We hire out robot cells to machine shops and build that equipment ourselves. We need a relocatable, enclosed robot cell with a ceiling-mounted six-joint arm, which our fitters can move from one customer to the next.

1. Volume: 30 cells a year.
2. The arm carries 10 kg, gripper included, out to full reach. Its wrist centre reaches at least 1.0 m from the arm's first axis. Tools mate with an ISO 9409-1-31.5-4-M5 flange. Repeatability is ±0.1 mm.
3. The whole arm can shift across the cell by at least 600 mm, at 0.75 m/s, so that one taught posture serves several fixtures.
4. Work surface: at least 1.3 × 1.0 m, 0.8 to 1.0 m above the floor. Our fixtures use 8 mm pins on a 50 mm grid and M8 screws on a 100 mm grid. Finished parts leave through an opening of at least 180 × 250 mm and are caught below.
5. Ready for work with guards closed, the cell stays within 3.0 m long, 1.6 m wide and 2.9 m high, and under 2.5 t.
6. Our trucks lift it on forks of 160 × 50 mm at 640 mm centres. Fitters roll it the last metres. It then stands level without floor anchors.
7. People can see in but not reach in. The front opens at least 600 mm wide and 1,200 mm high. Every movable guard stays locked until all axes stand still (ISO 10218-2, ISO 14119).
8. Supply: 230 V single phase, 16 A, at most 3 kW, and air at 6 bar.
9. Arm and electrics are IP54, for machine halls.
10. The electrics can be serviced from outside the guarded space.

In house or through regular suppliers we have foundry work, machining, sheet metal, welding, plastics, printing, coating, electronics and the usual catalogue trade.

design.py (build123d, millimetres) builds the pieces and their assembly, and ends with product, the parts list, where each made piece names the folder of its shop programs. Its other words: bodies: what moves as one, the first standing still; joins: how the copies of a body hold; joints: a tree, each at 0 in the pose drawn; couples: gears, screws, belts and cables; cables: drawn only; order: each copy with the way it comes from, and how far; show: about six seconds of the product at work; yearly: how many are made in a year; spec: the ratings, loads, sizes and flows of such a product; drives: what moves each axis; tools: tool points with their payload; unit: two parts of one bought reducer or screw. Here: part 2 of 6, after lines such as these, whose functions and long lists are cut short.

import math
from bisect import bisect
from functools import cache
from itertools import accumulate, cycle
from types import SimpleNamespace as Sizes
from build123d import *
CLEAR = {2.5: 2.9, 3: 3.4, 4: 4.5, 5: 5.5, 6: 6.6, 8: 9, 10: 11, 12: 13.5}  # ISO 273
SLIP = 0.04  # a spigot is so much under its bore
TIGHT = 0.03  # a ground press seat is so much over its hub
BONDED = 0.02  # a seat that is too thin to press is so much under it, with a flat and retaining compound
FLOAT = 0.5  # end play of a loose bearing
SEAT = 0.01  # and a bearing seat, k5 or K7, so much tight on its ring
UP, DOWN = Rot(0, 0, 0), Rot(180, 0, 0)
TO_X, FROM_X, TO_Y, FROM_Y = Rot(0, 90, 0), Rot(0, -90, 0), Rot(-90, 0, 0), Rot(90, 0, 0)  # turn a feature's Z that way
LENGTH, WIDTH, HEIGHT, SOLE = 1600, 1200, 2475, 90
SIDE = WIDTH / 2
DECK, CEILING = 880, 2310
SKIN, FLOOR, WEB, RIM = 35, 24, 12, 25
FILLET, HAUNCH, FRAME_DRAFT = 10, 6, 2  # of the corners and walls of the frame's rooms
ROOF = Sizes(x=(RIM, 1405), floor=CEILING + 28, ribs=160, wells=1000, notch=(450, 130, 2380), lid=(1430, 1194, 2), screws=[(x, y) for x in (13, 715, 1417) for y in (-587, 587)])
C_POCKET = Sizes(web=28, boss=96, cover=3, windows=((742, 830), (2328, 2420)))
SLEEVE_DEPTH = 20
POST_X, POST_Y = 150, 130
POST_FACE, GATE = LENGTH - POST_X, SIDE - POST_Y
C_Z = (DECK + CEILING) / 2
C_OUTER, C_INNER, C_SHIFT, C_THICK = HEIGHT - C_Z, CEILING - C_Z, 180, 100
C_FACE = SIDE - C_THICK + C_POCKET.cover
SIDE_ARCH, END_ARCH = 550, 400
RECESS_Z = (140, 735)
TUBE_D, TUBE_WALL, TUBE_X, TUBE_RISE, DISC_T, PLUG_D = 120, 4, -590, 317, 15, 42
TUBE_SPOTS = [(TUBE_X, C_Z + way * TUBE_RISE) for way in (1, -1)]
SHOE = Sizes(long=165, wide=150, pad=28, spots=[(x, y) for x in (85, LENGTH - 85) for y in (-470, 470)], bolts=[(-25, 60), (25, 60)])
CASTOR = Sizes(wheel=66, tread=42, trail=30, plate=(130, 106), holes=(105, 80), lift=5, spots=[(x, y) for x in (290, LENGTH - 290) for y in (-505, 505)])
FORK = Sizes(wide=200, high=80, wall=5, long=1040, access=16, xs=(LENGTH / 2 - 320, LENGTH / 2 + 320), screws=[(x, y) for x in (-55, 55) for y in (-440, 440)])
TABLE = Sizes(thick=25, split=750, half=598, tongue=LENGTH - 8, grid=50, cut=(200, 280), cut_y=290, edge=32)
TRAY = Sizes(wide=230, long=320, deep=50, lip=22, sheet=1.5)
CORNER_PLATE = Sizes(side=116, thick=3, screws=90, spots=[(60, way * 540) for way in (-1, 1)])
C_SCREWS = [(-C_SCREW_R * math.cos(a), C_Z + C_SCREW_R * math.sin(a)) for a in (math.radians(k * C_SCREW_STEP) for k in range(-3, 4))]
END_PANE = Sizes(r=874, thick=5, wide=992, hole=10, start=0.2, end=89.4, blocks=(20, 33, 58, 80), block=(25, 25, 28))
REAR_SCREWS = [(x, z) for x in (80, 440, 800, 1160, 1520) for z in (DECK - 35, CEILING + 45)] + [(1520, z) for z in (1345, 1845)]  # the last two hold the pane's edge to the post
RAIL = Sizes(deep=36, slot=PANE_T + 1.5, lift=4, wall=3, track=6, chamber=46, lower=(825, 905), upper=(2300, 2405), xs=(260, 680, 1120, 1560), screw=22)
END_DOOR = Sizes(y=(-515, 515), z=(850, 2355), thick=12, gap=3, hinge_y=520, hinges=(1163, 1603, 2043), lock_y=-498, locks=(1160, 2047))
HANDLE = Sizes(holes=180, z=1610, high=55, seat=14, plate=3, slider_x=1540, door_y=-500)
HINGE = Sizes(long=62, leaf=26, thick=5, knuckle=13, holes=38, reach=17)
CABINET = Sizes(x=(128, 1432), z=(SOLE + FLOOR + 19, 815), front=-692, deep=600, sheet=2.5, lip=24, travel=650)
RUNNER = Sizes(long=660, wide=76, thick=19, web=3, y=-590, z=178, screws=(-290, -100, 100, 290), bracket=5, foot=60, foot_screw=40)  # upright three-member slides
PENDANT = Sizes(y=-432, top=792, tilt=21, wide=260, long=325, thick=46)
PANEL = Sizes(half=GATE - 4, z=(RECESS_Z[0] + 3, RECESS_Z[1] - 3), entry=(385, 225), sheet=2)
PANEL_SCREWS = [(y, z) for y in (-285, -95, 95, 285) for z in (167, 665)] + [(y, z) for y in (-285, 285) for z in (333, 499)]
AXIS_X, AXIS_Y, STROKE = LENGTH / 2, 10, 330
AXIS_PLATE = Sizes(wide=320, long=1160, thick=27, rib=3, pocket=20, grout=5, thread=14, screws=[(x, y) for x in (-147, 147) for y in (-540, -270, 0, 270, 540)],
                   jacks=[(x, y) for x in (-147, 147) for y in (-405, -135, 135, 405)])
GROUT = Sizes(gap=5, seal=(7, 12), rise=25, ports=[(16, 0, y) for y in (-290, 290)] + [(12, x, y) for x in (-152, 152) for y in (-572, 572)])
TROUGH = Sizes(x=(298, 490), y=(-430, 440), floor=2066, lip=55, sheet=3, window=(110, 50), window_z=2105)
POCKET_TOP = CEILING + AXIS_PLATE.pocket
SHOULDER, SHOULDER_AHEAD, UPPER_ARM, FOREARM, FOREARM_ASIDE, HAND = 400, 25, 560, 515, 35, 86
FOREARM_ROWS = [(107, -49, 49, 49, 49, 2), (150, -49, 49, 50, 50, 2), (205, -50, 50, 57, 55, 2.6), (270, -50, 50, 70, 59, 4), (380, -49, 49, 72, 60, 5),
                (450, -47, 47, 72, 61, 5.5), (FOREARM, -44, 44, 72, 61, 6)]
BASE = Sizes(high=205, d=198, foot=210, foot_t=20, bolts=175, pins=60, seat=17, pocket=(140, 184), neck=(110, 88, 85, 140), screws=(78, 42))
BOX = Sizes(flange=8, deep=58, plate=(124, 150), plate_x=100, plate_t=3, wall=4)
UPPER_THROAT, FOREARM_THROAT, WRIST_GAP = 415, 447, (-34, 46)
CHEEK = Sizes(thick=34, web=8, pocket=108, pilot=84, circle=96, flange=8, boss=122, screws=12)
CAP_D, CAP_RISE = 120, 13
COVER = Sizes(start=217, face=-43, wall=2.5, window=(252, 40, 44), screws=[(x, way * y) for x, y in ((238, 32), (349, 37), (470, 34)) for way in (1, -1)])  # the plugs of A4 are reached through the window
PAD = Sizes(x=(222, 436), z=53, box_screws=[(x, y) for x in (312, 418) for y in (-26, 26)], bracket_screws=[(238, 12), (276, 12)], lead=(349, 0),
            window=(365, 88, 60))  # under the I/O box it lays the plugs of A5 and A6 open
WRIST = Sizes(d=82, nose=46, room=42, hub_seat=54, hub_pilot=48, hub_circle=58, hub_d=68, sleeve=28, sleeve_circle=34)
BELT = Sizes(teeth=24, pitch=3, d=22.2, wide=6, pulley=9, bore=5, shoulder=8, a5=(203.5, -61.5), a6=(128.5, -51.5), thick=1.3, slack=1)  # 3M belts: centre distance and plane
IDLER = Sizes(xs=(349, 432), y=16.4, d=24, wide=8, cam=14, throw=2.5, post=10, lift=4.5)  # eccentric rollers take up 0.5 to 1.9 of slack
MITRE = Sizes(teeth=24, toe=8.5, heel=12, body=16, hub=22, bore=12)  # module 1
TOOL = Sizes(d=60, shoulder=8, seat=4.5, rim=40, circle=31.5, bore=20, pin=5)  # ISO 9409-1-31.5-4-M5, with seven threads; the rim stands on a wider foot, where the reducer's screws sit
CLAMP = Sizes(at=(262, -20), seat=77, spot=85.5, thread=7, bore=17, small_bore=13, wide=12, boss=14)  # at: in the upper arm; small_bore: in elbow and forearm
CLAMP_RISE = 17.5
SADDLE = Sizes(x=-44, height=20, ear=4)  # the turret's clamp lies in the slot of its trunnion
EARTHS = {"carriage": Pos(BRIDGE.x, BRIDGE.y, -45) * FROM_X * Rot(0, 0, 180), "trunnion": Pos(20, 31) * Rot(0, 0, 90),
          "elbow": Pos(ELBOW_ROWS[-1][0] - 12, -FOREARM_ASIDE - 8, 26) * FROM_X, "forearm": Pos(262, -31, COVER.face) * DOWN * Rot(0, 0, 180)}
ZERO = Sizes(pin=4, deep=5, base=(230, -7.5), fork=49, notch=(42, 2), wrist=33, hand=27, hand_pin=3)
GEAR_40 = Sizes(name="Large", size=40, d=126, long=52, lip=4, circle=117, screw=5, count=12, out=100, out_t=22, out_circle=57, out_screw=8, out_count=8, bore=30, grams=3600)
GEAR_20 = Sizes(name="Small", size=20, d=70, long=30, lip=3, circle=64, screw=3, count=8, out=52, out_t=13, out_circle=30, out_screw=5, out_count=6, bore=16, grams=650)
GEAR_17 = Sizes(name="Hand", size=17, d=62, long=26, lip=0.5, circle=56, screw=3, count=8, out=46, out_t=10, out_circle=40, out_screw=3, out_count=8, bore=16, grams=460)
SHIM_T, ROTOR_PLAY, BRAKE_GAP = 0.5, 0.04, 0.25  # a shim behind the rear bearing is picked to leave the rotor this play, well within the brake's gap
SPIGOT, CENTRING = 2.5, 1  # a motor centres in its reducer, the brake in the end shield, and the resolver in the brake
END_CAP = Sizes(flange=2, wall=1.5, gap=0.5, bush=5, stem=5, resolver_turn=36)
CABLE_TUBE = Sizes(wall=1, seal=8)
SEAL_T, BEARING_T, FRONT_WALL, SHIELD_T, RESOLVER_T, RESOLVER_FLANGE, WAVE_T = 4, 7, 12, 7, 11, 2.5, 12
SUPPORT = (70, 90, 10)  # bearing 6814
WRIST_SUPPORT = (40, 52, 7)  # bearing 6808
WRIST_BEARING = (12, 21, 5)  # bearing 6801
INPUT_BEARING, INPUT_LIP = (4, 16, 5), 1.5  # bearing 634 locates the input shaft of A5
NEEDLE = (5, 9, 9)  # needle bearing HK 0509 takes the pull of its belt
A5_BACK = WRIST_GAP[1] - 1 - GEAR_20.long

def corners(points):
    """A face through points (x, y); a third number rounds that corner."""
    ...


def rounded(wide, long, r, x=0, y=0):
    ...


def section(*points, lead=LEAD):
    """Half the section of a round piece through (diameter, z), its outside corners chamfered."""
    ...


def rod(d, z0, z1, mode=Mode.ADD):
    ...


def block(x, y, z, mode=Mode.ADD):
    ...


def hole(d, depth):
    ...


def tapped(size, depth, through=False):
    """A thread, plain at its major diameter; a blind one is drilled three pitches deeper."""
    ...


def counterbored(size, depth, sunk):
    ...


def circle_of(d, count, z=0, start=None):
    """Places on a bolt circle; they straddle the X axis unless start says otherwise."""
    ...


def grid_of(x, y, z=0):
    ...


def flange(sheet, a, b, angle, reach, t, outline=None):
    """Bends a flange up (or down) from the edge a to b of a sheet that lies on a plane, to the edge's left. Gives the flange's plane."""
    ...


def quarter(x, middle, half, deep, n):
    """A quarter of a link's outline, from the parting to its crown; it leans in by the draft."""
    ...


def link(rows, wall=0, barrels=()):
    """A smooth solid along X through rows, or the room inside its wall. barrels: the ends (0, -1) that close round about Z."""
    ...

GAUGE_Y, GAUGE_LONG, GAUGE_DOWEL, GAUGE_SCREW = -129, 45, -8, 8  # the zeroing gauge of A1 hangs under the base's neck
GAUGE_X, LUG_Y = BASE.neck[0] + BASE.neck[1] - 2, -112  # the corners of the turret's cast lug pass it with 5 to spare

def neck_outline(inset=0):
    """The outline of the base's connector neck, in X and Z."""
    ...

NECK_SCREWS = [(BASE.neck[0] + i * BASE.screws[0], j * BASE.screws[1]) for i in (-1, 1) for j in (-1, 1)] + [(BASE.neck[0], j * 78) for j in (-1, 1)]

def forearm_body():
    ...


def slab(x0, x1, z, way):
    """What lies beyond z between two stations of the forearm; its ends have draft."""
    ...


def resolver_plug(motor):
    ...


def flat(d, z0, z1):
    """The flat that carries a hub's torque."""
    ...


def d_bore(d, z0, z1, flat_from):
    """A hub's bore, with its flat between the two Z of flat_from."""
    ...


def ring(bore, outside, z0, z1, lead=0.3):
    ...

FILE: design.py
def make_brake(motor):
    """Z = 0 lies on the end shield."""
    bore, disc, back = motor.shaft + 5.6, motor.resolver + 0.6, -motor.brake_t
    with BuildPart() as brake:
        revolve(section((bore, 0), (motor.brake, 0), (motor.brake, back), (motor.resolver, back), (motor.resolver, back + CENTRING + 0.2), (bore, back + CENTRING + 0.2),
                        (bore, -5 - BRAKE_GAP), (disc, -5 - BRAKE_GAP), (disc, BRAKE_GAP - 2), (bore, BRAKE_GAP - 2), lead=0.3), Axis.Z)
        with Locations(circle_of(motor.brake_circle, 3, 0, 60)):
            hole(CLEAR[motor.screw], motor.brake_t)
        with Locations((motor.lead, 0)):
            hole(3.6, motor.brake_t)
    return brake.part


def make_brake_disc(motor):
    bore, hub = motor.shaft - 1, motor.shaft + 5
    with BuildPart() as disc:
        revolve(section((0, -1), (hub, -1), (hub, -2), (motor.resolver, -2), (motor.resolver, -5), (hub, -5), (hub, -motor.brake_t), (0, -motor.brake_t), lead=0.3), Axis.Z)
        d_bore(bore, -motor.brake_t, -1, (-motor.brake_t, -2))
    return disc.part


def make_resolver_stator(motor):
    """Z = 0 lies on the brake."""
    bore, pilot = motor.shaft + 5.6, motor.resolver - SLIP
    with BuildPart() as resolver:
        revolve(section((bore, CENTRING), (pilot, CENTRING), (pilot, 0), (motor.brake, 0), (motor.brake, -RESOLVER_FLANGE), (motor.resolver, -RESOLVER_FLANGE), (motor.resolver, -RESOLVER_T),
                        (bore, -RESOLVER_T), lead=0.3), Axis.Z)
        with Locations(circle_of(motor.brake_circle, 3, 0, 60)):
            hole(CLEAR[motor.screw], RESOLVER_FLANGE)
        with Locations((motor.lead, 0)):
            hole(3.6, RESOLVER_FLANGE)
        with Locations(resolver_plug(motor)):  # the resolver's own keyed socket
            rod(motor.plug, -RESOLVER_FLANGE - 6, -1)
    return resolver.part


def make_resolver_rotor(motor):
    with BuildPart() as rotor:
        add(ring(0, motor.shaft + 5, -RESOLVER_T, 0))
        d_bore(motor.shaft - 1, -RESOLVER_T, 0, (-RESOLVER_T, 0))
    return rotor.part


def make_motor_socket(motor):
    """The latched socket for power, earth and brake, with its plug, which goes in along Y. Z = 0 lies on the end cap's flange, and the stem is on the origin."""
    wide, long, high = motor.socket
    inner = motor.dome / 2 + 0.5 - motor.lead
    with BuildPart() as socket:
        block((inner, inner + wide), (-long / 2, long / 2), (-high, 0))
        rod(END_CAP.stem + TIGHT, 0, END_CAP.flange)
    return socket.part


def output_profile(gear, play):
    """The output's outside, with the crossed rollers' vee."""
    d, race = gear.out + play, gear.long - gear.lip - gear.screw - 4
    return [(d, 3.5 - play), (d, race - 2), (d + 4, race), (d, race + 2)]


def make_reducer_case(gear, wave_bore=None):
    """Without a wave_bore its back is open, for a motor's spigot and the wave generator on that motor's shaft."""
    top, bore = gear.long - gear.lip, wave_bore + 6.1 if wave_bore else gear.out - 2
    pilot = [(bore, -2), (30 - SLIP, -2), (30 - SLIP, 0)] if gear is GEAR_17 else [(bore, 0)]
    with BuildPart() as case:
        revolve(section(*pilot, (gear.d - SLIP, 0), (gear.d - SLIP, top), (gear.out + 0.1, top), *output_profile(gear, 0.1)[::-1], (bore, 3.4), lead=0.3), Axis.Z)
        with Locations(circle_of(gear.circle, gear.count, top)):
            hole(CLEAR[gear.screw], top)
            hole(gear.screw * 1.5 + 1.7, gear.screw)
        if gear is GEAR_17:
            with Locations((ZERO.hand, 0, top)):
                hole(ZERO.hand_pin, ZERO.deep)
    return case.part


def make_reducer_output(gear):
    floor = gear.long - gear.out_t
    foot = [(gear.bore, floor + INPUT_LIP), (gear.bore - 2, floor + INPUT_LIP), (gear.bore - 2, floor)] if gear is GEAR_20 else [(gear.bore, floor)]
    with BuildPart() as output:
        revolve(section(*output_profile(gear, 0), (gear.out, gear.long), (gear.bore, gear.long), *foot, (gear.out - 2, floor), (gear.out - 2, 3.5), lead=0.3), Axis.Z)
        with Locations(circle_of(gear.out_circle, gear.out_count, gear.long)):
            hole(gear.out_screw, gear.out_t - 1)
    return output.part


TUBE_SEAL_Z = WAVE_T + 2 + SEAL_T


def make_wave_generator(gear, bore, tube=0):
    """Round a cable tube its hub is longer, and holds the seal that keeps the grease in."""
    with BuildPart() as wave:
        revolve(section((0, 1), (bore + 6, 1), (bore + 6, 3.6), (gear.out - 2.1, 3.6), (gear.out - 2.1, WAVE_T + 1), (0, WAVE_T + 1), lead=0.3), Axis.Z)
        d_bore(bore, 1, WAVE_T + 1, (2, WAVE_T + 1))
        if tube:
            add(ring(tube + CABLE_TUBE.seal, tube + CABLE_TUBE.seal + 5, WAVE_T + 1, TUBE_SEAL_Z, lead=0))
    return wave.part


def make_cable_tube(motor):
    """It turns with the reducer's output, runs in the end cap's bush, and keeps the harness off the motor's shaft. Z = 0 is the output's face."""
    gear, d, bore = motor.gear, motor.tube, motor.tube - 2 * CABLE_TUBE.wall
    end = -gear.long - motor.overall - END_CAP.gap - END_CAP.bush
    with BuildPart() as tube:
        revolve(section((bore, 0), (gear.bore + TIGHT, 0), (gear.bore + TIGHT, -gear.out_t), (d, -gear.out_t), (d, end), (bore, end), lead=0.3), Axis.Z)
    return tube.part


def make_harness_clamp(bore):
    """Z = 0 is its foot, and the harness runs along X."""
    with BuildPart() as clamp:
        block((-CLAMP.wide / 2, CLAMP.wide / 2), (-7, 7), (0, CLAMP_RISE))
        with Locations(Pos(0, 0, CLAMP_RISE) * TO_X):
            rod(bore + 6, -CLAMP.wide / 2, CLAMP.wide / 2)
            rod(bore, -CLAMP.wide / 2, CLAMP.wide / 2, Mode.SUBTRACT)
        rod(5, 0, CLAMP.thread, Mode.SUBTRACT)
    return clamp.part


SADDLE_SCREWS = circle_of(CHEEK.circle, CHEEK.screws // 2)[2:4]


def make_harness_saddle():
    """In the trunnion's frame; two of the trunnion's screws draw it down on the harness."""
    half, (near, _, _) = CABLE_SLOT[0] / 2 - 0.2, SADDLE_SCREWS[0].position
    with BuildPart() as saddle:
        block((SADDLE.x - CLAMP.wide / 2, SADDLE.x + CLAMP.wide / 2), (-half, half), (HUB_SEAT, HUB_TOP - 1))
        with BuildSketch(Plane.XY.offset(HUB_BACK)):
            with Locations((near, 0)):
                SlotCenterToCenter(2 * SADDLE_SCREWS[0].position.Y, 10, rotation=90)
            with Locations(SADDLE_SCREWS):
                Circle(CLEAR[5] / 2, mode=Mode.SUBTRACT)
        extrude(amount=SADDLE.ear)
        with Locations(Pos(SADDLE.x, 0, SADDLE.height) * TO_X):
            rod(CLAMP.bore, -CLAMP.wide, CLAMP.wide, Mode.SUBTRACT)
    return saddle.part


# ================================================================== hubs, caps and the wrist's shafts
HUB_TOP = CHEEK.thick - 1  # Z = 0 of hub and trunnion lies 1 short of the cheek
HUB_SEAT, HUB_BACK = CHEEK.web + 1, CHEEK.web + 1 + CHEEK.flange
HUB_OUTSIDE = [(CHEEK.pilot - SLIP, HUB_SEAT), (CHEEK.pocket - 2, HUB_SEAT), (CHEEK.pocket - 2, HUB_BACK), (12, HUB_BACK), (12, HUB_TOP), (0, HUB_TOP)]
CABLE_SLOT = (24, 18)  # width, and where the harness leaves the trunnion


def make_drive_hub():
    with BuildPart() as hub:
        revolve(section((0, -3), (GEAR_40.bore - SLIP, -3), (GEAR_40.bore - SLIP, 0), (CHEEK.pilot - SLIP, 0), *HUB_OUTSIDE), Axis.Z)
        with Locations(circle_of(GEAR_40.out_circle, GEAR_40.out_count, HUB_BACK)):
            hole(CLEAR[8], HUB_BACK)
        with Locations(circle_of(CHEEK.circle, CHEEK.screws, HUB_BACK)):
            hole(CLEAR[5], CHEEK.flange)
        with Locations((0, 0, HUB_TOP)):
            tapped(5, 10)
    return hub.part


def trunnion_slot():
    wide, start = CABLE_SLOT
    return corners([(-70, -wide / 2), (wide / 2 - start - 0.5, -wide / 2, 8), (wide / 2 - start - 0.5, wide / 2, 8), (-70, wide / 2)])


def make_trunnion():
    journal, end = SUPPORT[0] - 0.02, -1 - SUPPORT[2]
    with BuildPart() as trunnion:
        revolve(section((0, HUB_BACK - 5), (62, HUB_BACK - 5), (62, end), (journal, end), (journal, FLOAT - 1), (SUPPORT[0] + 5, FLOAT - 1), (SUPPORT[0] + 5, 1), (CHEEK.pilot - SLIP, 1), *HUB_OUTSIDE), Axis.Z)
        extrude(Pos(0, 0, HUB_SEAT - 0.5) * trunnion_slot(), CHEEK.flange + 0.5, mode=Mode.SUBTRACT)
        with Locations(circle_of(CHEEK.circle, CHEEK.screws // 2, HUB_BACK)):
            hole(CLEAR[5], CHEEK.flange)
        with Locations((ZERO.fork, 0, HUB_BACK)):
            hole(CLEAR[ZERO.pin], CHEEK.flange)
        with Locations(Pos(0, 0, HUB_BACK) * EARTHS["trunnion"]):
            tapped(5, 10)
        with Locations((0, 0, HUB_TOP)):
            tapped(5, 10)
    return trunnion.part


def make_joint_cap():
    with BuildPart() as cap:
        with BuildSketch(Plane.XZ):
            with BuildLine():
                Polyline((CAP_D / 2, 2), (CAP_D / 2, 0), (CHEEK.pocket / 2 - 0.15, 0), (CHEEK.pocket / 2 - 0.15, -1.5), (CHEEK.pocket / 2 - 0.65, -2), (0, -2), (0, CAP_RISE), (10, CAP_RISE))
                crown = RadiusArc((10, CAP_RISE), (CAP_D / 2 - 5, 7.5), 190)
                RadiusArc(crown @ 1, (CAP_D / 2, 2), 6)
            make_face()
        revolve(axis=Axis.Z)
        with Locations((0, 0, CAP_RISE)):
            counterbored(5, CAP_RISE + 2, 3)
    return cap.part


WRIST_HUB_SEAT = WRIST.hub_seat - WRIST_GAP[1] + 1
WRIST_HUB_TOP, WRIST_HUB_FLOOR, LID = WRIST_HUB_SEAT + 7, 6, (45, 2)
INPUT_Z = A5_BACK + GEAR_20.long - GEAR_20.out_t + INPUT_LIP  # where the input shaft's bearing sits
INPUT_PLAY = 0.2  # more than bearing, reducer and hub scatter together, so the hub always seats on the reducer
HUB_PILOT = GEAR_20.out_t - INPUT_LIP - INPUT_BEARING[2] - INPUT_PLAY  # the pilot shuts in its outer ring


def make_wrist_hub():
    with BuildPart() as hub:
        revolve(section((0, 2 - HUB_PILOT), (13, 2 - HUB_PILOT), (13, -HUB_PILOT), (GEAR_20.bore - SLIP, -HUB_PILOT), (GEAR_20.bore - SLIP, 0), (WRIST.hub_pilot - SLIP, 0), (WRIST.hub_pilot - SLIP, WRIST_HUB_SEAT), (WRIST.hub_d, WRIST_HUB_SEAT),
                        (WRIST.hub_d, WRIST_HUB_TOP), (LID[0], WRIST_HUB_TOP), (LID[0], WRIST_HUB_TOP - LID[1]), (41, WRIST_HUB_TOP - LID[1]), (41, WRIST_HUB_FLOOR), (0, WRIST_HUB_FLOOR)), Axis.Z)
        with Locations(circle_of(GEAR_20.out_circle, GEAR_20.out_count, WRIST_HUB_FLOOR)):
            hole(CLEAR[5], WRIST_HUB_FLOOR)
        with Locations(circle_of(WRIST.hub_circle, 12, WRIST_HUB_TOP)):
            counterbored(3, 7, 3.5)
    return hub.part


def make_hub_lid():
    with BuildPart() as lid:
        with BuildSketch():
            Circle(LID[0] / 2 - 0.2)
        extrude(amount=LID[1])
    return lid.part


# The sleeve, the three shafts and the mitre gears lie along Z from the point where A5 and A6 meet
SLEEVE_FACE, SLEEVE_END, KEEPER_T = -WRIST_GAP[0] - 1, FLOAT - COVER.face, 1


def make_wrist_sleeve():
    journal, step = WRIST_SUPPORT[0] - 0.02, SLEEVE_END - WRIST_SUPPORT[2] - 2 * FLOAT
    with BuildPart() as sleeve:
        revolve(section((18, MITRE.hub - 1.5), (WRIST.sleeve - SLIP, MITRE.hub - 1.5), (WRIST.sleeve - SLIP, SLEEVE_FACE), (journal + 3, SLEEVE_FACE), (journal + 3, step), (journal, step),
                        (journal, SLEEVE_END), (WRIST_BEARING[1] - SEAT, SLEEVE_END), (WRIST_BEARING[1] - SEAT, MITRE.hub), (18, MITRE.hub), lead=0.3), Axis.Z)
        with Locations(circle_of(WRIST.sleeve_circle, 4, SLEEVE_END)):
            hole(CLEAR[3], SLEEVE_END - SLEEVE_FACE)
    return sleeve.part


def make_bearing_keeper():
    """It shuts in the cross shaft's bearings and the fork bearing's inner ring."""
    with BuildPart() as keeper:
        with BuildSketch():
            Circle(WRIST_SUPPORT[0] / 2 + 1.5)
            Circle(WRIST_BEARING[1] / 2 - 1.2, mode=Mode.SUBTRACT)
            with Locations(circle_of(WRIST.sleeve_circle, 4)):
                Circle(CLEAR[3] / 2, mode=Mode.SUBTRACT)
        extrude(amount=KEEPER_T)
    return keeper.part


def mitre_seats(bearings_end, end):
    """The diameters of a shaft from a mitre gear's toe on: hub, bearing, collar, bearing, hub."""
    stations = [MITRE.toe, MITRE.hub, MITRE.hub + WRIST_BEARING[2], bearings_end - WRIST_BEARING[2], bearings_end, end]
    return list(zip((MITRE.bore - BONDED, MITRE.bore + SEAT, 14.5, MITRE.bore + SEAT, MITRE.bore - BONDED), stations, stations[1:]))


def mitre_shaft(bearings_end, end, bore):
    return section(*bore, *((d, z) for d, *ends in mitre_seats(bearings_end, end) for z in ends), lead=0.3)


def make_cross_shaft():
    end = -BELT.a6[1] + BELT.pulley / 2
    with BuildPart() as shaft:
        revolve(mitre_shaft(SLEEVE_END, end, [(NEEDLE[1], end), (NEEDLE[1], end - NEEDLE[2]), (7, end - NEEDLE[2]), (7, MITRE.toe)]), Axis.Z)
        flat(MITRE.bore, MITRE.toe, MITRE.hub - 1)
        flat(MITRE.bore, SLEEVE_END + 1, end)
    return shaft.part


def make_hand_shaft():
    end = WRIST.nose + WAVE_T + 1
    with BuildPart() as shaft:
        revolve(mitre_shaft(WRIST.nose - 2, end, [(0, end), (0, MITRE.toe)]), Axis.Z)
        flat(MITRE.bore, MITRE.toe, MITRE.hub - 1)
        flat(MITRE.bore, WRIST.nose + 1.5, end)
    return shaft.part


def wrist_seats():
    """The diameters of the input shaft of A5: pulley, needle bearing, shank, wave generator, ball bearing."""
    start = BELT.a5[1] - BELT.pulley / 2
    stations = [start, start + BELT.pulley, -SLEEVE_END, A5_BACK + 1, INPUT_Z, INPUT_Z + INPUT_BEARING[2]]
    return list(zip((BELT.bore - BONDED, NEEDLE[0] - SEAT, 6, BELT.bore - BONDED, INPUT_BEARING[0] - BONDED), stations, stations[1:]))


def make_wrist_shaft():
    seats = wrist_seats()
    with BuildPart() as shaft:
        revolve(section((0, seats[0][1]), *((d, z) for d, *ends in seats for z in ends), (0, seats[-1][2]), lead=0.3), Axis.Z)
        flat(BELT.bore, seats[0][1], seats[0][2] - 0.5)
        flat(BELT.bore, A5_BACK + 1.5, INPUT_Z)
    return shaft.part


def make_mitre_gear():
    """Straight teeth that taper to the point where the axes meet."""
    base = math.asin(math.sin(math.radians(45)) * math.cos(math.radians(20)))
    unwound = lambda cone: math.acos(math.cos(cone) / math.cos(base)) / math.sin(base) - math.acos(math.tan(base) / math.tan(cone))
    half = lambda cone: math.pi / 2 / MITRE.teeth - 0.008 + unwound(math.pi / 4) - unwound(max(cone, base + 1e-6))
    cones = [math.radians(a) for a in (40.6, 45, 48.2)]
    flank = [(math.tan(cone), half(cone)) for cone in cones]
    tooth = [(r, -a) for r, a in flank] + flank[::-1]
    rim = lambda z: Wire.make_polygon([(z * r * math.cos(t), z * r * math.sin(t), z) for k in range(MITRE.teeth) for r, a in tooth for t in [a + k * 2 * math.pi / MITRE.teeth]])
    with BuildPart() as gear:
        add(Solid.make_loft([rim(MITRE.toe), rim(MITRE.heel)], ruled=True))
        revolve(section((0, MITRE.heel), (20, MITRE.heel), (20, MITRE.body), (14.5, MITRE.body), (14.5, MITRE.hub), (0, MITRE.hub), lead=0.3), Axis.Z)
        d_bore(MITRE.bore, MITRE.toe, MITRE.hub, (MITRE.toe, MITRE.hub - 1.5))
    return gear.part


def make_pulley(bore, flanges=(1, -1)):
    """Z = 0 is the middle of the belt. Only the motors' pulleys have an outer flange, so that a slack belt slides off the others; the cross pulley's inner one keeps it off the keeper's screws."""
    half = BELT.pulley / 2
    with BuildPart() as pulley:
        with BuildSketch(Plane.XY.offset(-half)):
            Circle(BELT.d / 2)
            with PolarLocations(BELT.d / 2 - 0.3, BELT.teeth):
                Circle(0.9, mode=Mode.SUBTRACT)
        extrude(amount=BELT.pulley)
        for way in flanges:
            rod(BELT.d + 4, way * (half - 1), way * half)
        d_bore(bore, -half, half, (1 - half, half - 1))
    return pulley.part


def belt_loop(centres, idler_x, out):
    """The face inside a line that runs so far outside the belt's teeth: round both pulleys, and under the roller."""
    motor, wrist, roller = Vector(-centres, 0), Vector(0, 0), Vector(idler_x + IDLER.throw - FOREARM, IDLER.y)
    r, bend = BELT.d / 2 + out, IDLER.d / 2 + BELT.thick - out
    to_motor, to_wrist = ((roller - at).normalized().rotate(Axis.Z, way * math.degrees(math.acos((r + bend) / (roller - at).length))) for at, way in ((motor, 1), (wrist, -1)))
    with BuildSketch() as loop:
        with BuildLine():
            Line(motor - (0, r), wrist - (0, r))
            ThreePointArc(wrist - (0, r), wrist + (r, 0), wrist + to_wrist * r)
            Line(wrist + to_wrist * r, roller - to_wrist * bend)
            ThreePointArc(roller - to_wrist * bend, roller - (0, bend), roller - to_motor * bend)
            Line(roller - to_motor * bend, motor + to_motor * r)
            ThreePointArc(motor + to_motor * r, motor - (r, 0), motor - (0, r))
        make_face()
    return loop.sketch


def make_belt(centres, idler_x):
    """Its teeth are left off"""
    with BuildPart() as belt:
        extrude(belt_loop(centres, idler_x, BELT.thick) - belt_loop(centres, idler_x, 0), BELT.wide / 2, both=True)
    return belt.part


def make_tensioner_hub():
    """Turned about its screw, it presses the roller into the belt; the screw then clamps it. Z = 0 is its foot."""
    top = IDLER.lift + IDLER.wide
    with BuildPart() as hub:
        rod(IDLER.post, 0, IDLER.lift)
        with Locations((IDLER.throw, 0)):
            rod(IDLER.cam, IDLER.lift, top)
        with Locations((0, 0, top)):
            counterbored(4, top, 4)
    return hub.part


def make_tensioner_roller():
    return ring(IDLER.cam, IDLER.d, IDLER.lift, IDLER.lift + IDLER.wide)


TOOL_T = HAND - WRIST.nose - GEAR_17.long
TOOL_SPOTS = circle_of(TOOL.circle, 8, TOOL_T, 0)


def make_tool_flange():
    with BuildPart() as plate:
        revolve(section((0, -2), (GEAR_17.bore - SLIP, -2), (GEAR_17.bore - SLIP, 0), (TOOL.d, 0), (TOOL.d, TOOL.shoulder), (TOOL.rim, TOOL.shoulder), (TOOL.rim, TOOL_T), (TOOL.bore, TOOL_T), (TOOL.bore, TOOL_T - 5), (0, TOOL_T - 5)), Axis.Z)
        with Locations(TOOL_SPOTS[1:]):
            tapped(5, TOOL_T, through=True)
        with Locations(TOOL_SPOTS[0]):
            hole(TOOL.pin, TOOL_T)
        with Locations((ZERO.hand, 0, TOOL_T)):
            hole(ZERO.hand_pin, TOOL_T)
        with Locations(circle_of(GEAR_17.out_circle, GEAR_17.out_count, TOOL_T)):
            counterbored(3, TOOL_T, TOOL_T - TOOL.seat)
    return plate.part


# ================================================================== the arm's covers and fittings
@cache
def make_belt_cover():
    face = COVER.face
    with BuildPart() as cover:
        add(forearm_body())
        add(slab(COVER.start + 0.4, FOREARM + 60, face, -1), mode=Mode.INTERSECT)
        with BuildPart(mode=Mode.SUBTRACT):
            add(link(FOREARM_ROWS, COVER.wall, barrels=(-1,)))
            block((COVER.start + 4, FOREARM + 60), (-60, 60), (-80, face + 1), Mode.INTERSECT)
            with Locations(COVER.screws):
                rod(11, -80, face + 1, Mode.SUBTRACT)
        with Locations([Pos(x, y, face - 36) * DOWN for x, y in COVER.screws]):
            counterbored(3, 36, 30)
    return cover.part


IO_BOX = Sizes(x=365, long=140, wide=104, high=42, seat=7, module=(76, 44), lead=(334, 26))


def make_io_box():
    """A pillow with bowed sides. Z = 0 lies on the forearm's pad."""
    def outline(z, inset):
        x, y = IO_BOX.long / 2 - inset, IO_BOX.wide / 2 - inset
        edges = [quarter(0, 0, a * x, b * y, 5) for a, b in ((1, 1), (-1, 1), (-1, -1), (1, -1))]
        return Plane((0, 0, z), (0, 0, 1), (0, 1, 0)).location * Wire(edges)

    with BuildPart() as box:
        add(Solid.make_loft([outline(z, inset) for z, inset in ((0, 3), (12, 0), (24, 1), (35, 5), (IO_BOX.high, 12))]))
        with BuildSketch():
            RectangleRounded(IO_BOX.long - 50, 64, 10)
        extrude(amount=IO_BOX.high - 3, mode=Mode.SUBTRACT)
        with Locations([(x - IO_BOX.x, y, IO_BOX.high) for x, y in PAD.box_screws]):
            counterbored(4, IO_BOX.high, IO_BOX.high - IO_BOX.seat)
        with Locations(Pos(IO_BOX.lead[0] - IO_BOX.x, 0, IO_BOX.lead[1]) * TO_Y):
            hole(4.4, IO_BOX.wide)
    return box.part


def make_io_module():
    with BuildPart() as module:
        block(*((-size / 2, size / 2) for size in IO_BOX.module), (IO_BOX.high - 21, IO_BOX.high - 3))
        with Locations((PAD.lead[0] - IO_BOX.x, 0)):
            rod(9, IO_BOX.high - 29, IO_BOX.high - 21)
    return module.part


# The valve bracket and what it carries lie in the forearm's own frame.
BRACKET = Sizes(x=(228, 286), low=24, shelf=-58, sheet=3, reach=78, head=37, regulator=[(240, -47), (274, -47)], valves=[(240, -12), (274, 22)])
KNOB_AT = Pos(257, -33, PAD.z + BRACKET.sheet + 26) * TO_Y

def make_valve_bracket():
    (x0, x1), t = BRACKET.x, BRACKET.sheet
    edge, sheet = BRACKET.shelf + t, Plane.XY.offset(PAD.z)
    with BuildPart() as bracket:
        extrude(sheet * corners([(x0, edge), (x1, edge), (x1, BRACKET.low, 4), (x0, BRACKET.low, 4)]), t)
        flange(sheet, (x1, edge), (x0, edge), -90, BRACKET.reach, t)
        with Locations([(x, y, PAD.z + t) for x, y in PAD.bracket_screws]):
            hole(CLEAR[4], t)
        with Locations([(x, y, PAD.z + t) for x, y in BRACKET.regulator]):
            tapped(3, t, through=True)
        with Locations([Pos(x, BRACKET.shelf - t, z) * FROM_Y for x, z in BRACKET.valves]):
            tapped(3, t, through=True)
    return bracket.part


def make_regulator_head():
    z = PAD.z + BRACKET.sheet
    with BuildPart() as head:
        block((232, 282), (-72, -33), (z, z + BRACKET.head))
        chamfer(head.edges().filter_by(Axis.Y), 2)
        with Locations([(x, y, z + BRACKET.head) for x, y in BRACKET.regulator]):
            hole(CLEAR[3], BRACKET.head)
        with Locations(KNOB_AT):
            hole(12, 12)
            rod(16, -12, -8, Mode.SUBTRACT)
    return head.part


def make_regulator_knob():
    with BuildPart() as knob:
        revolve(section((0, -12), (16, -12), (16, -8), (12, -8), (12, 0), (50, 0), (50, 12), (47, 13), (47, 15), (50, 16), (50, 32), (0, 32), lead=2), Axis.Z)
    return knob.part


VALVE_SOCKET = Pos(305, -95, 41)
VALVE_FITTINGS = [(222, -104, 26), (222, -82, 26), (222, -104, -8), (222, -82, -8)]


def make_valve_block():
    shelf = BRACKET.shelf - BRACKET.sheet
    with BuildPart() as valves:
        block((230, 322), (shelf - 14, shelf), (-22, 42))
        for z in (-21, -5, 27):  # three slices, each with its coil
            block((250, 266) if z > 0 else (248, 320), (shelf - 52, shelf - 14), (z, z + 14))
        block((282, 320), (shelf - 58, shelf - 14), (11, 41))
        block((232, 266), (shelf - 54, shelf - 14), (24, 42))
        block((230, 233), (shelf - 54, shelf - 14), (-22, 42))
        with Locations([Pos(232, y, z) * FROM_X for _, y, z in VALVE_FITTINGS]):
            rod(12, 0, 20)
            rod(15, 20, 26)
        with Locations(Pos(296, shelf - 58, 26) * FROM_Y, Pos(311, shelf - 52, -14) * FROM_Y):
            rod(11, 0, 12)
        with Locations([Pos(x, shelf - 14, z) * FROM_Y for x, z in BRACKET.valves]):
            hole(CLEAR[3], 14)
        with Locations(VALVE_SOCKET):
            rod(9, -1, 6)
            rod(8, 0, 60, Mode.SUBTRACT)
    return valves.part


def make_air_fitting():
    with BuildPart() as fitting:
        rod(9.03, -7, 0)
        rod(14, 0, 26)
        rod(17, 26, 48)
        rod(4.2, -7, 48, Mode.SUBTRACT)
    return fitting.part


def make_gauge_holder():
    """Z = 0 lies on the base's neck."""
    with BuildPart() as holder:
        with BuildSketch():
            Rectangle(25, 20)
        extrude(amount=GAUGE_LONG)
        with Locations((0, 0, GAUGE_LONG)):
            hole(CLEAR[GAUGE_SCREW], GAUGE_LONG)
        with Locations(Pos(GAUGE_DOWEL, 0) * DOWN):
            hole(ZERO.pin, 7)
        with Locations(Pos(-ZERO.base[1], 10, ZERO.base[0] - GAUGE_X) * TO_Y):
            hole(ZERO.pin, 20)
    return holder.part


# The connector box and its plate lie in the base's own frame.
BOX_FACE = -BASE.neck[3]
PLATE_Y = BOX_FACE - BOX.deep
PLATE_SCREWS = [(BOX.plate_x + i * 55, j * 68) for i in (-1, 1) for j in (-1, 1)]
MOTOR_PORT = (110, -38)
CONNECTOR = Sizes(cut=(65, 35), flange=(93, 43, 5), screws=(83, 32), hood=(73, 43, 66), outlet=42)  # heavy-duty connector, size 10B
PORTS = [(122, 26), (122, 52), (92, 26), (92, 52), (92, 0), (62, 0), (62, 26), (62, 52)]  # data, I/O, air and spares
BOARD = Sizes(x=115, y=BOX_FACE - 14, long=112, wide=56, holes=(48, 104), sockets=18, pitch=15.5)


def make_connector_box():
    def rim(inset):
        return Plane((BOX.plate_x, PLATE_Y, 0), (1, 0, 0), (0, -1, 0)) * corners([(i * (BOX.plate[0] / 2 + 2 - inset), j * (BOX.plate[1] / 2 + 2 - inset), 12) for i, j in ((1, 1), (-1, 1), (-1, -1), (1, -1))])

    def root(y, inset):
        return Plane((BASE.neck[0], y, 0), (1, 0, 0), (0, -1, 0)) * corners([(i * (BASE.neck[1] - inset), j * (BASE.neck[2] - inset), 46) for i, j in ((1, 1), (-1, 1), (-1, -1), (1, -1))])

    with BuildPart() as box:
        extrude(Pos(0, BOX_FACE, 0) * neck_outline(), BOX.flange, dir=(0, -1, 0))
        loft([root(BOX_FACE - BOX.flange, 11), rim(0)], ruled=True)
        with BuildPart(mode=Mode.SUBTRACT):
            loft([root(BOX_FACE + 1, 16), Pos(0, 8, 0) * rim(BOX.wall + 3)], ruled=True)
            extrude(rim(11), 8, dir=(0, 1, 0))
            for way in (1, -1):  # ledges for the board
                block((BOARD.x - BOARD.wide / 2, BOARD.x + BOARD.wide / 2), (BOARD.y, BOARD.y - 10), (way * (BOARD.holes[1] / 2 - 4), way * 80), Mode.SUBTRACT)
        with Locations([Pos(x, BOARD.y, z) * TO_Y for x, z in board_holes()]):
            hole(2.3, 10)
        with Locations([Pos(x, BOX_FACE - BOX.deep, z) * FROM_Y for x, z in NECK_SCREWS]):
            counterbored(5, BOX.deep, BOX.deep - BOX.flange)
        with Locations([Pos(x, PLATE_Y, z) * FROM_Y for x, z in PLATE_SCREWS]):
            hole(2.3, 9)
    return box.part


def board_holes():
    return [(BOARD.x + i * BOARD.holes[0] / 2, j * BOARD.holes[1] / 2) for i in (-1, 1) for j in (-1, 1)]


def make_connector_plate():
    """Flat; its X and Y are the base's X and Z."""
    with BuildPart() as plate:
        with BuildSketch():
            with Locations((BOX.plate_x, 0)):
                RectangleRounded(*BOX.plate, 10)
            with Locations(PLATE_SCREWS):
                Circle(CLEAR[3] / 2, mode=Mode.SUBTRACT)
            with Locations(PORTS):
                Circle(8.1, mode=Mode.SUBTRACT)
            with Locations(MOTOR_PORT):
                RectangleRounded(*CONNECTOR.cut, 3, mode=Mode.SUBTRACT)
        extrude(amount=BOX.plate_t)
        with Locations([Pos(MOTOR_PORT) * at for at in grid_of(*CONNECTOR.screws, BOX.plate_t)]):
            tapped(4, BOX.plate_t, through=True)
    return plate.part


def make_motor_connector():
    """Bulkhead housing with its hood; the cable leaves toward the ceiling."""
    (long, wide, t), hood = CONNECTOR.flange, CONNECTOR.hood
    with BuildPart() as connector:
        block((-28, 28), (-16, 16), (-14, 0))
        extrude(rounded(long, wide, 4), t)
        extrude(rounded(*hood[:2], 12), hood[2])
        fillet(connector.edges().group_by(Axis.Z)[-1], 11)
        with Locations(Pos(5 - hood[0] / 2, 0, CONNECTOR.outlet) * FROM_X):
            rod(25, 0, 20)
        with Locations(grid_of(*CONNECTOR.screws, t)):
            hole(CLEAR[4], t)
    return connector.part


def make_port():
    """A round panel socket or air bulkhead with its plug."""
    with BuildPart() as port:
        with BuildSketch():
            RegularPolygon(11, 6)
        extrude(amount=5)
        rod(15, 5, 26)
        rod(16, -BOX.plate_t - 10, 0)
    return port.part


def make_resolver_board():
    with BuildPart() as board:
        with BuildSketch():
            Rectangle(BOARD.long, BOARD.wide)
            with GridLocations(BOARD.holes[1], BOARD.holes[0], 2, 2):
                Circle(1.6, mode=Mode.SUBTRACT)
        extrude(amount=1.6)
    return board.part


# ================================================================== frame, table and guards
def on_side(way, x, z):
    """A place on the front (-1) or rear (1) face, its Z pointing out."""
    return Pos(x, way * SIDE, z) * (TO_Y if way > 0 else FROM_Y)


def on_end(y, z, x=LENGTH):
    """A place on the right end: X across the cell, Y up, Z out."""
    return Plane((x, y, z), (0, 1, 0), (1, 0, 0)).location


def on_rim(angle, way):
    """A place on a C-frame's inner face where a block holds the curved pane: Z off the face, X outward."""
    a, r = math.radians(angle), END_PANE.r - END_PANE.thick - END_PANE.block[1] / 2 - 0.1
    return Plane((-r * math.cos(a), way * (SIDE - C_THICK), C_Z + r * math.sin(a)), (-math.cos(a), 0, math.sin(a)), (0, -way, 0)).location


SHOE_PLACES = [Pos(x, y) * Rot(0, 0, 0 if y < 0 else 180) for x, y in SHOE.spots]
RIM_PLACES = [on_rim(up * angle, way) for way in (-1, 1) for up in (1, -1) for angle in END_PANE.blocks]
TABLE_SCREWS = [(x, y) for x in (75, 675, 825, 1375) for y in (-525, 525)] + [(75, 25), (675, -25), (825, -25), (1525, -425), (1525, 425)]
CORNER_SCREWS = [Pos(spot) * at for spot in CORNER_PLATE.spots for at in grid_of(CORNER_PLATE.screws, CORNER_PLATE.screws)]
TRAY_AT = Pos(TABLE.split, TABLE.cut_y, DECK - 6)
TRAY_SCREWS = [(i * (TRAY.wide / 2 + 14), j * 110) for i in (-1, 1) for j in (-1, 1)]
TROUGH_SCREWS = [(TROUGH.x[0] - 18, y) for y in (-390, -130, 130, 390)]
POST_COVER = Sizes(at=Pos(LENGTH - 74, GATE, 997) * FROM_Y, size=(108, 156), screws=(88, 136))
ROOF_BAR = Sizes(at=Pos(LENGTH - 32, 335, HEIGHT), size=(60, 530, 20), screws=(45, 245))
ROOF_STAY = Sizes(at=Pos(LENGTH - 130, 330, HEIGHT), foot=(70, 90), reach=150, angle=38, sheet=4, screws=((-18, 50), (18, 50)))
ROOF_TAB = Sizes(at=Pos(LENGTH - 45, -SIDE + 48, HEIGHT), size=(70, 70, 12), screws=((-18, 0), (18, 0)))
HOLDER_AT, HOLDER_SCREWS = on_end(PENDANT.y, PENDANT.top), [(-80, 24), (80, 24)]
HOOK = Sizes(y=-449, wide=108, top=758, low=330, out=75, up=45, d=8, bend=12, straps=(748, 464), strap=(164, 22, 3), screws=72, tie_screw=-38)
# One lock for the sliding pane and two for the end door are sunk in the front post. Each keeps its steel bolt until the axes stand
GUARD_LOCK = Sizes(bolt=8, reach=25, mouth=12, head=(36, 10), thread=10, nut=(16, 5), sunk=(22, 44, 46), face=(30, 170, 4), screws=(-72, 72), play=1.5)
SWITCHES = {"slider": on_end(-SIDE + 24, HANDLE.z), **{f"door {k + 1}": on_end(END_DOOR.lock_y, z) for k, z in enumerate(END_DOOR.locks)}}
BOLT_SEAT = END_DOOR.gap + END_DOOR.thick  # from a lock's face to its bolt's head
STRAP = Sizes(size=(24, 204, 6), screws=(-92, 92))  # the sliding pane's bolt is screwed into it
PRINTS = [on_side(1, LENGTH - POST_X / 2, z) for z in (1450, 1900)]  # they carry the rear post's core, and help to draw the cables
LID_AT = Pos(sum(ROOF.x) / 2, 0, HEIGHT)
INLET_AT, INLET_SCREWS = on_side(1, 300, 260), (47, 47)  # the mains inlet
AIR_INLET_AT, AIR_SCREWS = on_side(1, 420, 260), [(-23, 0), (23, 0)]
FRAME_EARTH = (230, 380)  # the earth stud on the floor of the base
FORK_SCREWS = [(x + dx, y) for x in FORK.xs for dx, y in FORK.screws]
CONDUIT = Sizes(x=235, y=335, size=(50, 104))  # the cables rise into the roof behind the trough's wall, out of the chain's way
DRAWER_CHAIN = Sizes(x=1280, bend_y=440, fixed_y=110, flange=(200, 66, 6), screws=(172, 34))  # it leads the cables to the cabinet
CHAIN_SCREWS = (-50, 50)
RUNNER_BRACKETS = [Pos(x, RUNNER.y + RUNNER.long / 2, SOLE + FLOOR) * Rot(0, 0, turn) for x, turn in zip(CABINET.x, (0, 180))]
DRAWER_SCREWS = [Pos(DRAWER_CHAIN.x + x, DRAWER_CHAIN.fixed_y + 15, SOLE + FLOOR) for x in CHAIN_SCREWS]
# The drilled holes of the frame: blind threads, threads through the floor and the recess's back wall, and plain holes
FRAME_THREADS = [
    (8, [on_side(way, x, z) for way in (-1, 1) for x, z in C_SCREWS] + [on_side(1, x, z) for x, z in REAR_SCREWS]),
    (6, [on_side(-1, x, z) for x in RAIL.xs for z in (RAIL.lower[0] + RAIL.screw, RAIL.upper[1] - RAIL.screw)] + [at * Pos(0, 0, -C_POCKET.cover) for at in RIM_PLACES]),
    (8, [Pos(x, y, DECK) for x, y in TABLE_SCREWS]),
    (5, [TRAY_AT * Pos(x, y) for x, y in TRAY_SCREWS]),
    (8, [Pos(AXIS_X + x, y, POCKET_TOP) * DOWN for x, y in AXIS_PLATE.screws]),
    (6, [Pos(x, y, CEILING) * DOWN for x, y in TROUGH_SCREWS]),
    (6, [on_end(END_DOOR.hinge_y + HINGE.reach, z + way * 48) for z in END_DOOR.hinges for way in (1, -1)]),
    (5, [POST_COVER.at * at for at in grid_of(*POST_COVER.screws)]),
    (6, [HOLDER_AT * Pos(x, y) for x, y in HOLDER_SCREWS] + [on_end(HOOK.y + way * HOOK.screws, HOOK.straps[0]) for way in (1, -1)]),
    (6, [on_end(HOOK.y + HOOK.tie_screw, HOOK.straps[1])]),
    (5, [Pos(x, y, HEIGHT) for x, y in ROOF.screws]),
    (8, [ROOF_BAR.at * Pos(0, y) for y in ROOF_BAR.screws]),
    (6, [plate.at * Pos(x, y) for plate in (ROOF_STAY, ROOF_TAB) for x, y in plate.screws]),
    (4, [at * Pos(0, y, -GUARD_LOCK.face[2]) for at in SWITCHES.values() for y in GUARD_LOCK.screws] + [INLET_AT * at for at in grid_of(*INLET_SCREWS)] + [AIR_INLET_AT * Pos(spot) for spot in AIR_SCREWS]),
]
FLOOR_THREADS = [
    (8, [Pos(x, y, SOLE) * at * DOWN for x, y in CASTOR.spots for at in grid_of(*CASTOR.holes)] + [Pos(x, y, SOLE) * DOWN for x, y in FORK_SCREWS], FLOOR),
    (8, [at * Pos(RUNNER.foot_screw, y, -FLOOR) * DOWN for at in RUNNER_BRACKETS for y in RUNNER.screws], FLOOR),
    (6, [at * Pos(0, 0, -FLOOR) * DOWN for at in DRAWER_SCREWS], FLOOR),
    (5, [Pos(*FRAME_EARTH, SOLE) * DOWN], FLOOR),
    (6, [on_end(y, z, POST_FACE) for y, z in PANEL_SCREWS], WEB),
]
FRAME_HOLES = [
    (CLEAR[12], [at * Pos(x, y, SOLE) * DOWN for at in SHOE_PLACES for x, y in SHOE.bolts], RECESS_Z[0] - SOLE),
    (CLEAR[12], [Pos(x, way * C_FACE, z) * (FROM_Y if way > 0 else TO_Y) for x, z in TUBE_SPOTS for way in (-1, 1)], SKIN - C_POCKET.cover),
    *((d, [Pos(AXIS_X + x, y, top)], top - POCKET_TOP) for d, x, y in GROUT.ports for top in [HEIGHT if x else ROOF.floor + AXIS_PLATE.pocket]),
    (9, [AIR_INLET_AT], SKIN),
]


def frame_bulk():
    """The frame's outside."""
    with BuildPart() as bulk:
        block((0, LENGTH), (-SIDE, SIDE), (SOLE, HEIGHT))
        extrude(Plane.XZ * corners([(-50, DECK), (POST_FACE, DECK), (POST_FACE, CEILING, SIDE_ARCH), (-50, CEILING)]), SIDE, both=True, mode=Mode.SUBTRACT)
        block((0, POST_FACE), (-GATE, GATE), (DECK, CEILING), Mode.SUBTRACT)
        extrude(Plane.YZ * corners([(-GATE, DECK), (GATE, DECK), (GATE, CEILING, END_ARCH), (-GATE, CEILING, END_ARCH)]), LENGTH, mode=Mode.SUBTRACT)
        extrude(on_end(0, sum(RECESS_Z) / 2) * rounded(2 * GATE, RECESS_Z[1] - RECESS_Z[0], 6), -POST_X, mode=Mode.SUBTRACT)
        for way in (-1, 1):
            with BuildSketch(Plane.XZ.offset(way * (SIDE - C_THICK / 2))):
                with Locations((0, C_Z)):
                    Circle(C_OUTER)
                    Rectangle(C_OUTER, 2 * C_OUTER, align=(Align.MIN, Align.CENTER), mode=Mode.SUBTRACT)
                    Rectangle(C_SHIFT, C_OUTER, align=Align.MIN)
                with Locations((C_SHIFT, C_Z)):
                    Circle(C_INNER, mode=Mode.SUBTRACT)
            extrude(amount=C_THICK / 2, both=True)
        block((-C_OUTER, 0), (-C_FACE, C_FACE), (SOLE, HEIGHT), Mode.SUBTRACT)
    return bulk.part


def c_outline(inset=0):
    """Of a C-frame, as far as it stands out from base and roof."""
    with BuildSketch() as outline:
        with Locations((0, C_Z)):
            Circle(C_OUTER - inset)
            Rectangle(C_OUTER, 2 * C_OUTER, align=(Align.MIN, Align.CENTER), mode=Mode.SUBTRACT)
        with Locations((C_SHIFT, C_Z)):
            Circle(C_INNER + inset, mode=Mode.SUBTRACT)
    return outline.sketch


def c_pocket():
    """The front C-frame's, with draft, and a boss for each cross tube."""
    deep, mouth = SIDE - C_POCKET.web - C_FACE, Plane.XZ.offset(C_FACE)
    with BuildPart() as pocket:
        extrude(mouth * c_outline(SKIN), deep, taper=FRAME_DRAFT)
        with Locations([mouth * Pos(spot) for spot in TUBE_SPOTS]):
            Cone(C_POCKET.boss / 2, C_POCKET.boss / 2 + deep * math.tan(math.radians(FRAME_DRAFT)), deep, align=(Align.CENTER, Align.CENTER, Align.MIN), mode=Mode.SUBTRACT)
        chamfer(pocket.faces().sort_by(Axis.Y)[0].edges(), HAUNCH)
    return pocket.part


def cored(x, y, z):
    """A cored room with a haunch in each corner."""
    with BuildPart() as core:
        block(x, y, z)
        chamfer(core.edges(), HAUNCH)
    return core.part


def roof_bay(x0, x1, floor):
    """A bay of the roof's tray, with draft, round corners and a haunch at its floor."""
    with BuildPart() as bay:
        extrude(Pos(0, 0, HEIGHT) * DOWN * rounded(x1 - x0, WIDTH - 2 * RIM, 2 * FILLET, (x0 + x1) / 2), HEIGHT - floor, taper=FRAME_DRAFT)
        chamfer(bay.edges().group_by(Axis.Z)[0], HAUNCH)
    return bay.part


def conduit(plane, room, arch, wide):
    """The room in a post, which widens behind an arch and follows its curve."""
    with BuildPart() as core:
        with BuildSketch(plane):
            add(room)
            add(arch, mode=Mode.SUBTRACT)
        extrude(amount=wide / 2, both=True)
        chamfer([edge for face in core.faces().filter_by(plane) for edge in face.edges()], HAUNCH)
    return core.part


def frame_rooms():
    """The base opens to the front and the roof upward. A conduit rises through each post, from the base into the roof's tray"""
    side, low, high, end = SIDE - SKIN, SOLE + FLOOR, DECK - SKIN, LENGTH - SKIN
    post, gate, soffit, top, foot, r = POST_FACE + SKIN, GATE + SKIN, CEILING + SKIN, HEIGHT - SKIN, high - SKIN, 1.5 * FILLET
    (notch_y, notch_wide, notch_z), inner, outer = ROOF.notch, ROOF.ribs - RIM / 2, ROOF.ribs + RIM / 2
    with BuildPart() as rooms:
        add(cored((SKIN, POST_FACE - WEB), (-side, side), (low, high)))
        add(cored((POST_FACE - SKIN, end), (-side, side), (RECESS_Z[1] + SKIN, high)))
        extrude(Plane.XZ.offset(SIDE) * rounded(CABINET.x[1] - CABINET.x[0] + 12, CABINET.z[1] + 5 - low, 5, sum(CABINET.x) / 2, (CABINET.z[1] + 5 + low) / 2), -SKIN - HAUNCH)
        for way in (-1, 1):
            add(cored((POST_FACE - SKIN, end), (way * gate, way * side), (SOLE + SKIN, high)))
            add(conduit(Plane.XZ.offset(way * (gate + side) / 2), corners([(ROOF.wells, foot), (end, foot), (end, top, r), (ROOF.wells, top)]),
                        corners([(0, 0), (post, 0), (post, soffit, SIDE_ARCH + SKIN), (0, soffit)]), side - gate))
            add([cored((-SKIN, C_SHIFT / 2), (way * (C_FACE + 2 * FILLET), way * side), z) for z in C_POCKET.windows])
        add(conduit(Plane.YZ.offset((post + end) / 2), corners([(-side, foot), (side, foot), (side, top, r), (-side, top, r)]),
                    corners([(-gate, 0), (gate, 0), (gate, soffit, END_ARCH + SKIN), (-gate, soffit, END_ARCH + SKIN)]), end - post))
        add(cored((ROOF.x[1] - SKIN, end), (-side, side), (ROOF.floor, top)))
        add([roof_bay(ROOF.x[0], AXIS_X - outer, ROOF.floor), roof_bay(AXIS_X - inner, AXIS_X + inner, ROOF.floor + AXIS_PLATE.pocket), roof_bay(AXIS_X + outer, ROOF.x[1], ROOF.floor)])
        notch = [(notch_y - notch_wide / 2, HEIGHT), (notch_y - notch_wide / 2 + 4, notch_z, FILLET), (notch_y + notch_wide / 2 - 4, notch_z, FILLET), (notch_y + notch_wide / 2, HEIGHT)]
        extrude(Plane.YZ.offset(AXIS_X) * corners(notch), outer + SKIN, both=True)
        add([c_pocket(), mirror(c_pocket(), Plane.XZ, mode=Mode.PRIVATE)])
    return rooms.part


def pocket_outline(grown=0):
    """Of the axis plate's pocket."""
    gap = GROUT.gap + grown
    return rounded(AXIS_PLATE.wide + 2 * gap, AXIS_PLATE.long + 2 * gap, gap)


@cache
def frame_casting():
    with BuildPart() as frame:
        add(frame_bulk())
        add(frame_rooms(), mode=Mode.SUBTRACT)
        (wide, long, deep), (face_wide, face_long, face_t), play = GUARD_LOCK.sunk, GUARD_LOCK.face, 2 * GUARD_LOCK.play
        for at in SWITCHES.values():  # each lock's seat, and its branch of the conduit
            extrude(at * rounded(face_wide + play, face_long + play, 4), -face_t, mode=Mode.SUBTRACT)
            extrude(at * rounded(wide + play, long + play, 4), -face_t - deep, mode=Mode.SUBTRACT)
            y, z = at.position.Y, at.position.Z
            add(cored((POST_FACE + SKIN, LENGTH - SKIN), (min(y - 14, SKIN - SIDE), max(y + 14, -GATE - SKIN)), (z - 35, z + 35)), mode=Mode.SUBTRACT)
        extrude(Pos(AXIS_X, 0, CEILING) * pocket_outline(), AXIS_PLATE.pocket, mode=Mode.SUBTRACT)
        block((AXIS_X, AXIS_X + AXIS_PLATE.wide / 2 + GROUT.gap), (-SIDE, SIDE), (CEILING - 10, CEILING), Mode.SUBTRACT)
        with Locations(TRAY_AT):
            block((-TRAY.wide / 2 - 3, TRAY.wide / 2 + 3), (-TRAY.long / 2 - 3, TRAY.long / 2 + 3), (-SKIN, 6), Mode.SUBTRACT)
            block((-TRAY.wide / 2 - 30, TRAY.wide / 2 + 30), (-TRAY.long / 2 - 3, TRAY.long / 2 + 3), (0, 6), Mode.SUBTRACT)
        with Locations([INLET_AT, *PRINTS]):
            hole(PLUG_D, SKIN)
        with Locations([on_side(way, x, z) for way in (-1, 1) for x, z in TUBE_SPOTS]):
            hole(PLUG_D, C_THICK - SKIN)
        extrude(Pos(0, 0, CEILING) * rounded(*CONDUIT.size, 12, CONDUIT.x, CONDUIT.y), SKIN, mode=Mode.SUBTRACT)
        extrude(POST_COVER.at * rounded(56, 104, FILLET), -SKIN, mode=Mode.SUBTRACT)
        for window in (rounded(510, 430, 2 * FILLET, 0, 415), rounded(124, 92, 3, *PANEL.entry)):
            extrude(on_end(0, 0, POST_FACE) * window, -SKIN, mode=Mode.SUBTRACT)
    return frame.part


@cache
def make_frame():
    with BuildPart() as frame:
        add(frame_casting())
        for size in sorted({size for size, _ in FRAME_THREADS}):
            with Locations([at for thread, places in FRAME_THREADS if thread == size for at in places]):
                tapped(size, SLEEVE_DEPTH)
        for size, places, depth in FLOOR_THREADS:
            with Locations(places):
                tapped(size, depth, through=True)
        for d, places, depth in FRAME_HOLES:
            with Locations(places):
                hole(d, depth)
    return frame.part


def make_c_frame_cover():
    with BuildPart() as cover:
        with BuildSketch():
            add(c_outline())
            with Locations(TUBE_SPOTS):
                Circle(CLEAR[12] / 2 + 1, mode=Mode.SUBTRACT)
            with Locations([(at.position.X, at.position.Z) for at in RIM_PLACES if at.position.Y > 0]):
                Circle(CLEAR[6] / 2 + 1, mode=Mode.SUBTRACT)
        extrude(amount=C_POCKET.cover)
    return cover.part


def make_roof_lid():
    return pane(rounded(*ROOF.lid[:2], 10), ROOF.lid[2], [(x - LID_AT.position.X, y) for x, y in ROOF.screws], CLEAR[5] + 1)


TUBE_LONG = WIDTH - 2 * C_THICK


def make_cross_tube():
    with BuildPart() as tube:
        with BuildSketch():
            Circle(TUBE_D / 2)
            Circle(TUBE_D / 2 - TUBE_WALL, mode=Mode.SUBTRACT)
        extrude(amount=TUBE_LONG / 2, both=True)
    return tube.part


def make_tube_disc():
    with BuildPart() as disc:
        with BuildSketch():
            Circle(TUBE_D / 2 - TUBE_WALL - 0.2)
        extrude(amount=DISC_T)
        with Locations((0, 0, DISC_T)):
            tapped(12, DISC_T, through=True)
    return disc.part


def make_plug(d):
    """A soft plug for a hole as cast."""
    with BuildPart() as plug:
        revolve(section((0, 2), (d + 5, 2), (d + 5, 0), (d + 1.8, 0), (d + 1.8, -10), (d - 5, -10), (d - 5, 0), (0, 0)), Axis.Z)
    return plug.part


def make_fork_pocket():
    with BuildPart() as pocket:
        with BuildSketch(Plane.XZ):
            RectangleRounded(FORK.wide, FORK.high, 7)
            RectangleRounded(FORK.wide - 2 * FORK.wall, FORK.high - 2 * FORK.wall, 7 - FORK.wall, mode=Mode.SUBTRACT)
        extrude(amount=FORK.long / 2, both=True)
        with Locations([(x, y, FORK.high / 2) for x, y in FORK.screws]):
            hole(CLEAR[8], FORK.wall)
        with Locations([Pos(x, y, -FORK.high / 2) * DOWN for x, y in FORK.screws]):  # the screws go in through these
            hole(FORK.access, FORK.wall)
    return pocket.part


def make_shoe_pad():
    with BuildPart() as pad:
        block((-SHOE.wide / 2, SHOE.wide / 2), (-SHOE.long / 2, SHOE.long / 2), (0, SHOE.pad))
    return pad.part


def make_wedge_shoe():
    """Lower plate, sliding wedge and upper plate, with the spindle's hexagon in front."""
    x, y = SHOE.wide / 2, SHOE.long / 2
    with BuildPart() as shoe:
        extrude(Plane.YZ * corners([(-y, SHOE.pad), (y, SHOE.pad), (y, 42), (-y, 54)]), x, both=True)
        extrude(Plane.YZ * corners([(-y + 6, 50), (y + 12, 41), (y + 12, 73), (-y + 6, 63)]), x - 5, both=True)
        extrude(Plane.YZ * corners([(-y, 59), (y, 71), (y, SOLE), (-y, SOLE)]), x, both=True)
        with BuildSketch(Plane.XZ.offset(y - 7)):
            with Locations((0, 56.5)):
                RegularPolygon(10, 6)
        extrude(amount=15)
        with Locations([(bx, by, SOLE) for bx, by in SHOE.bolts]):
            hole(12, 25)
    return shoe.part


CASTOR_AXLE = CASTOR.lift + CASTOR.wheel / 2


def make_castor_plate():
    with BuildPart() as plate:
        with BuildSketch(Plane.XY.offset(SOLE)):
            RectangleRounded(*CASTOR.plate, 8)
            with GridLocations(*CASTOR.holes, 2, 2):
                Circle(CLEAR[8] / 2, mode=Mode.SUBTRACT)
        extrude(amount=-5)
    return plate.part


def make_castor_fork():
    half = CASTOR.tread / 2 + 1
    with BuildPart() as fork:
        rod(82, SOLE - 16, SOLE - 5)
        for way in (1, -1):
            extrude(Plane.YZ.offset(way * half) * corners([(28, SOLE - 15), (-30, SOLE - 15), (-CASTOR.trail - 16, CASTOR_AXLE - 12, 9), (-CASTOR.trail + 12, CASTOR_AXLE - 12, 9)]), 4, dir=(way, 0, 0))
        with Locations(Pos(0, -CASTOR.trail, CASTOR_AXLE) * TO_X):
            rod(12, -half - 9, half + 9)
    return fork.part


def make_castor_wheel():
    return ring(12.1, CASTOR.wheel, -CASTOR.tread / 2, CASTOR.tread / 2, lead=3)


def table_outline(right):
    (cut_x, cut_y), half = TABLE.cut, TABLE.half
    way, seam = (1, TABLE.split + 0.2) if right else (-1, TABLE.split - 0.2)
    notch = [(seam, TABLE.cut_y + cut_y / 2), (TABLE.split + way * cut_x / 2, TABLE.cut_y + cut_y / 2, 12), (TABLE.split + way * cut_x / 2, TABLE.cut_y - cut_y / 2, 12), (seam, TABLE.cut_y - cut_y / 2)]
    far = [(POST_FACE - 6, -half), (POST_FACE - 6, 4 - GATE, 12), (TABLE.tongue, 4 - GATE), (TABLE.tongue, GATE - 4), (POST_FACE - 6, GATE - 4, 12), (POST_FACE - 6, half)] if right else [(2, -half), (2, half)]
    return corners([(seam, -half), *far, (seam, half), *notch])


def table_grid(right):
    """The 8 mm holes of one half, for locating pins and clamps."""
    spots = [(TABLE.grid * (i + 0.5), TABLE.grid * (j + 0.5)) for i in range(1, 31) for j in range(-11, 11)]
    clear = lambda x, y: (abs(x - TABLE.split) > TABLE.cut[0] / 2 + TABLE.edge or abs(y - TABLE.cut_y) > TABLE.cut[1] / 2 + TABLE.edge) and (x < POST_FACE - TABLE.edge or abs(y) < GATE - TABLE.edge)
    return [(x, y) for x, y in spots if (x > TABLE.split) == right and clear(x, y) and (x, y) not in TABLE_SCREWS]


def table_threads(right):
    """Every other hole of every other row is tapped M8 from below; its top 12 mm are reamed for a pin, like the other holes"""
    return [(x, y) for x, y in table_grid(right) if x // TABLE.grid % 2 and y // TABLE.grid % 2]


@cache
def make_table_half(right):
    with BuildPart() as table:
        with BuildSketch():
            add(table_outline(right))
            with Locations(table_grid(right)):
                Circle(4, mode=Mode.SUBTRACT)
        extrude(amount=TABLE.thick)
        with Locations([(x, y, TABLE.thick) for x, y in TABLE_SCREWS if (x > TABLE.split) == right]):
            counterbored(8, TABLE.thick, 9)
        for at in [] if right else CORNER_SCREWS:
            with Locations(at * Pos(0, 0, TABLE.thick)):
                tapped(5, 10)
    return table.part


def make_corner_plate():
    return pane(rounded(CORNER_PLATE.side, CORNER_PLATE.side, 3), CORNER_PLATE.thick, [at.position for at in grid_of(CORNER_PLATE.screws, CORNER_PLATE.screws)], CLEAR[5])


def make_catch_tray():
    t, x, y = TRAY.sheet, TRAY.wide / 2 - 2 * TRAY.sheet, TRAY.long / 2 - 2 * TRAY.sheet
    floor = Plane.XY.offset(-TRAY.deep)
    with BuildPart() as tray:
        extrude(floor * corners([(-x, -y), (x, -y), (x, y), (-x, y)]), t)
        for way in (1, -1):
            flange(floor, (-way * (x - 2), way * y), (way * (x - 2), way * y), 90, TRAY.deep - 6, t)
            wall = flange(floor, (way * x, way * (y - 2)), (way * x, -way * (y - 2)), 90, TRAY.deep - 3 * t, t)
            flange(wall, (0, TRAY.deep - 3 * t), (2 * y - 4, TRAY.deep - 3 * t), -90, TRAY.lip, t)
        with Locations([(sx, sy, t) for sx, sy in TRAY_SCREWS]):
            hole(CLEAR[5] + 1, t)
    return tray.part
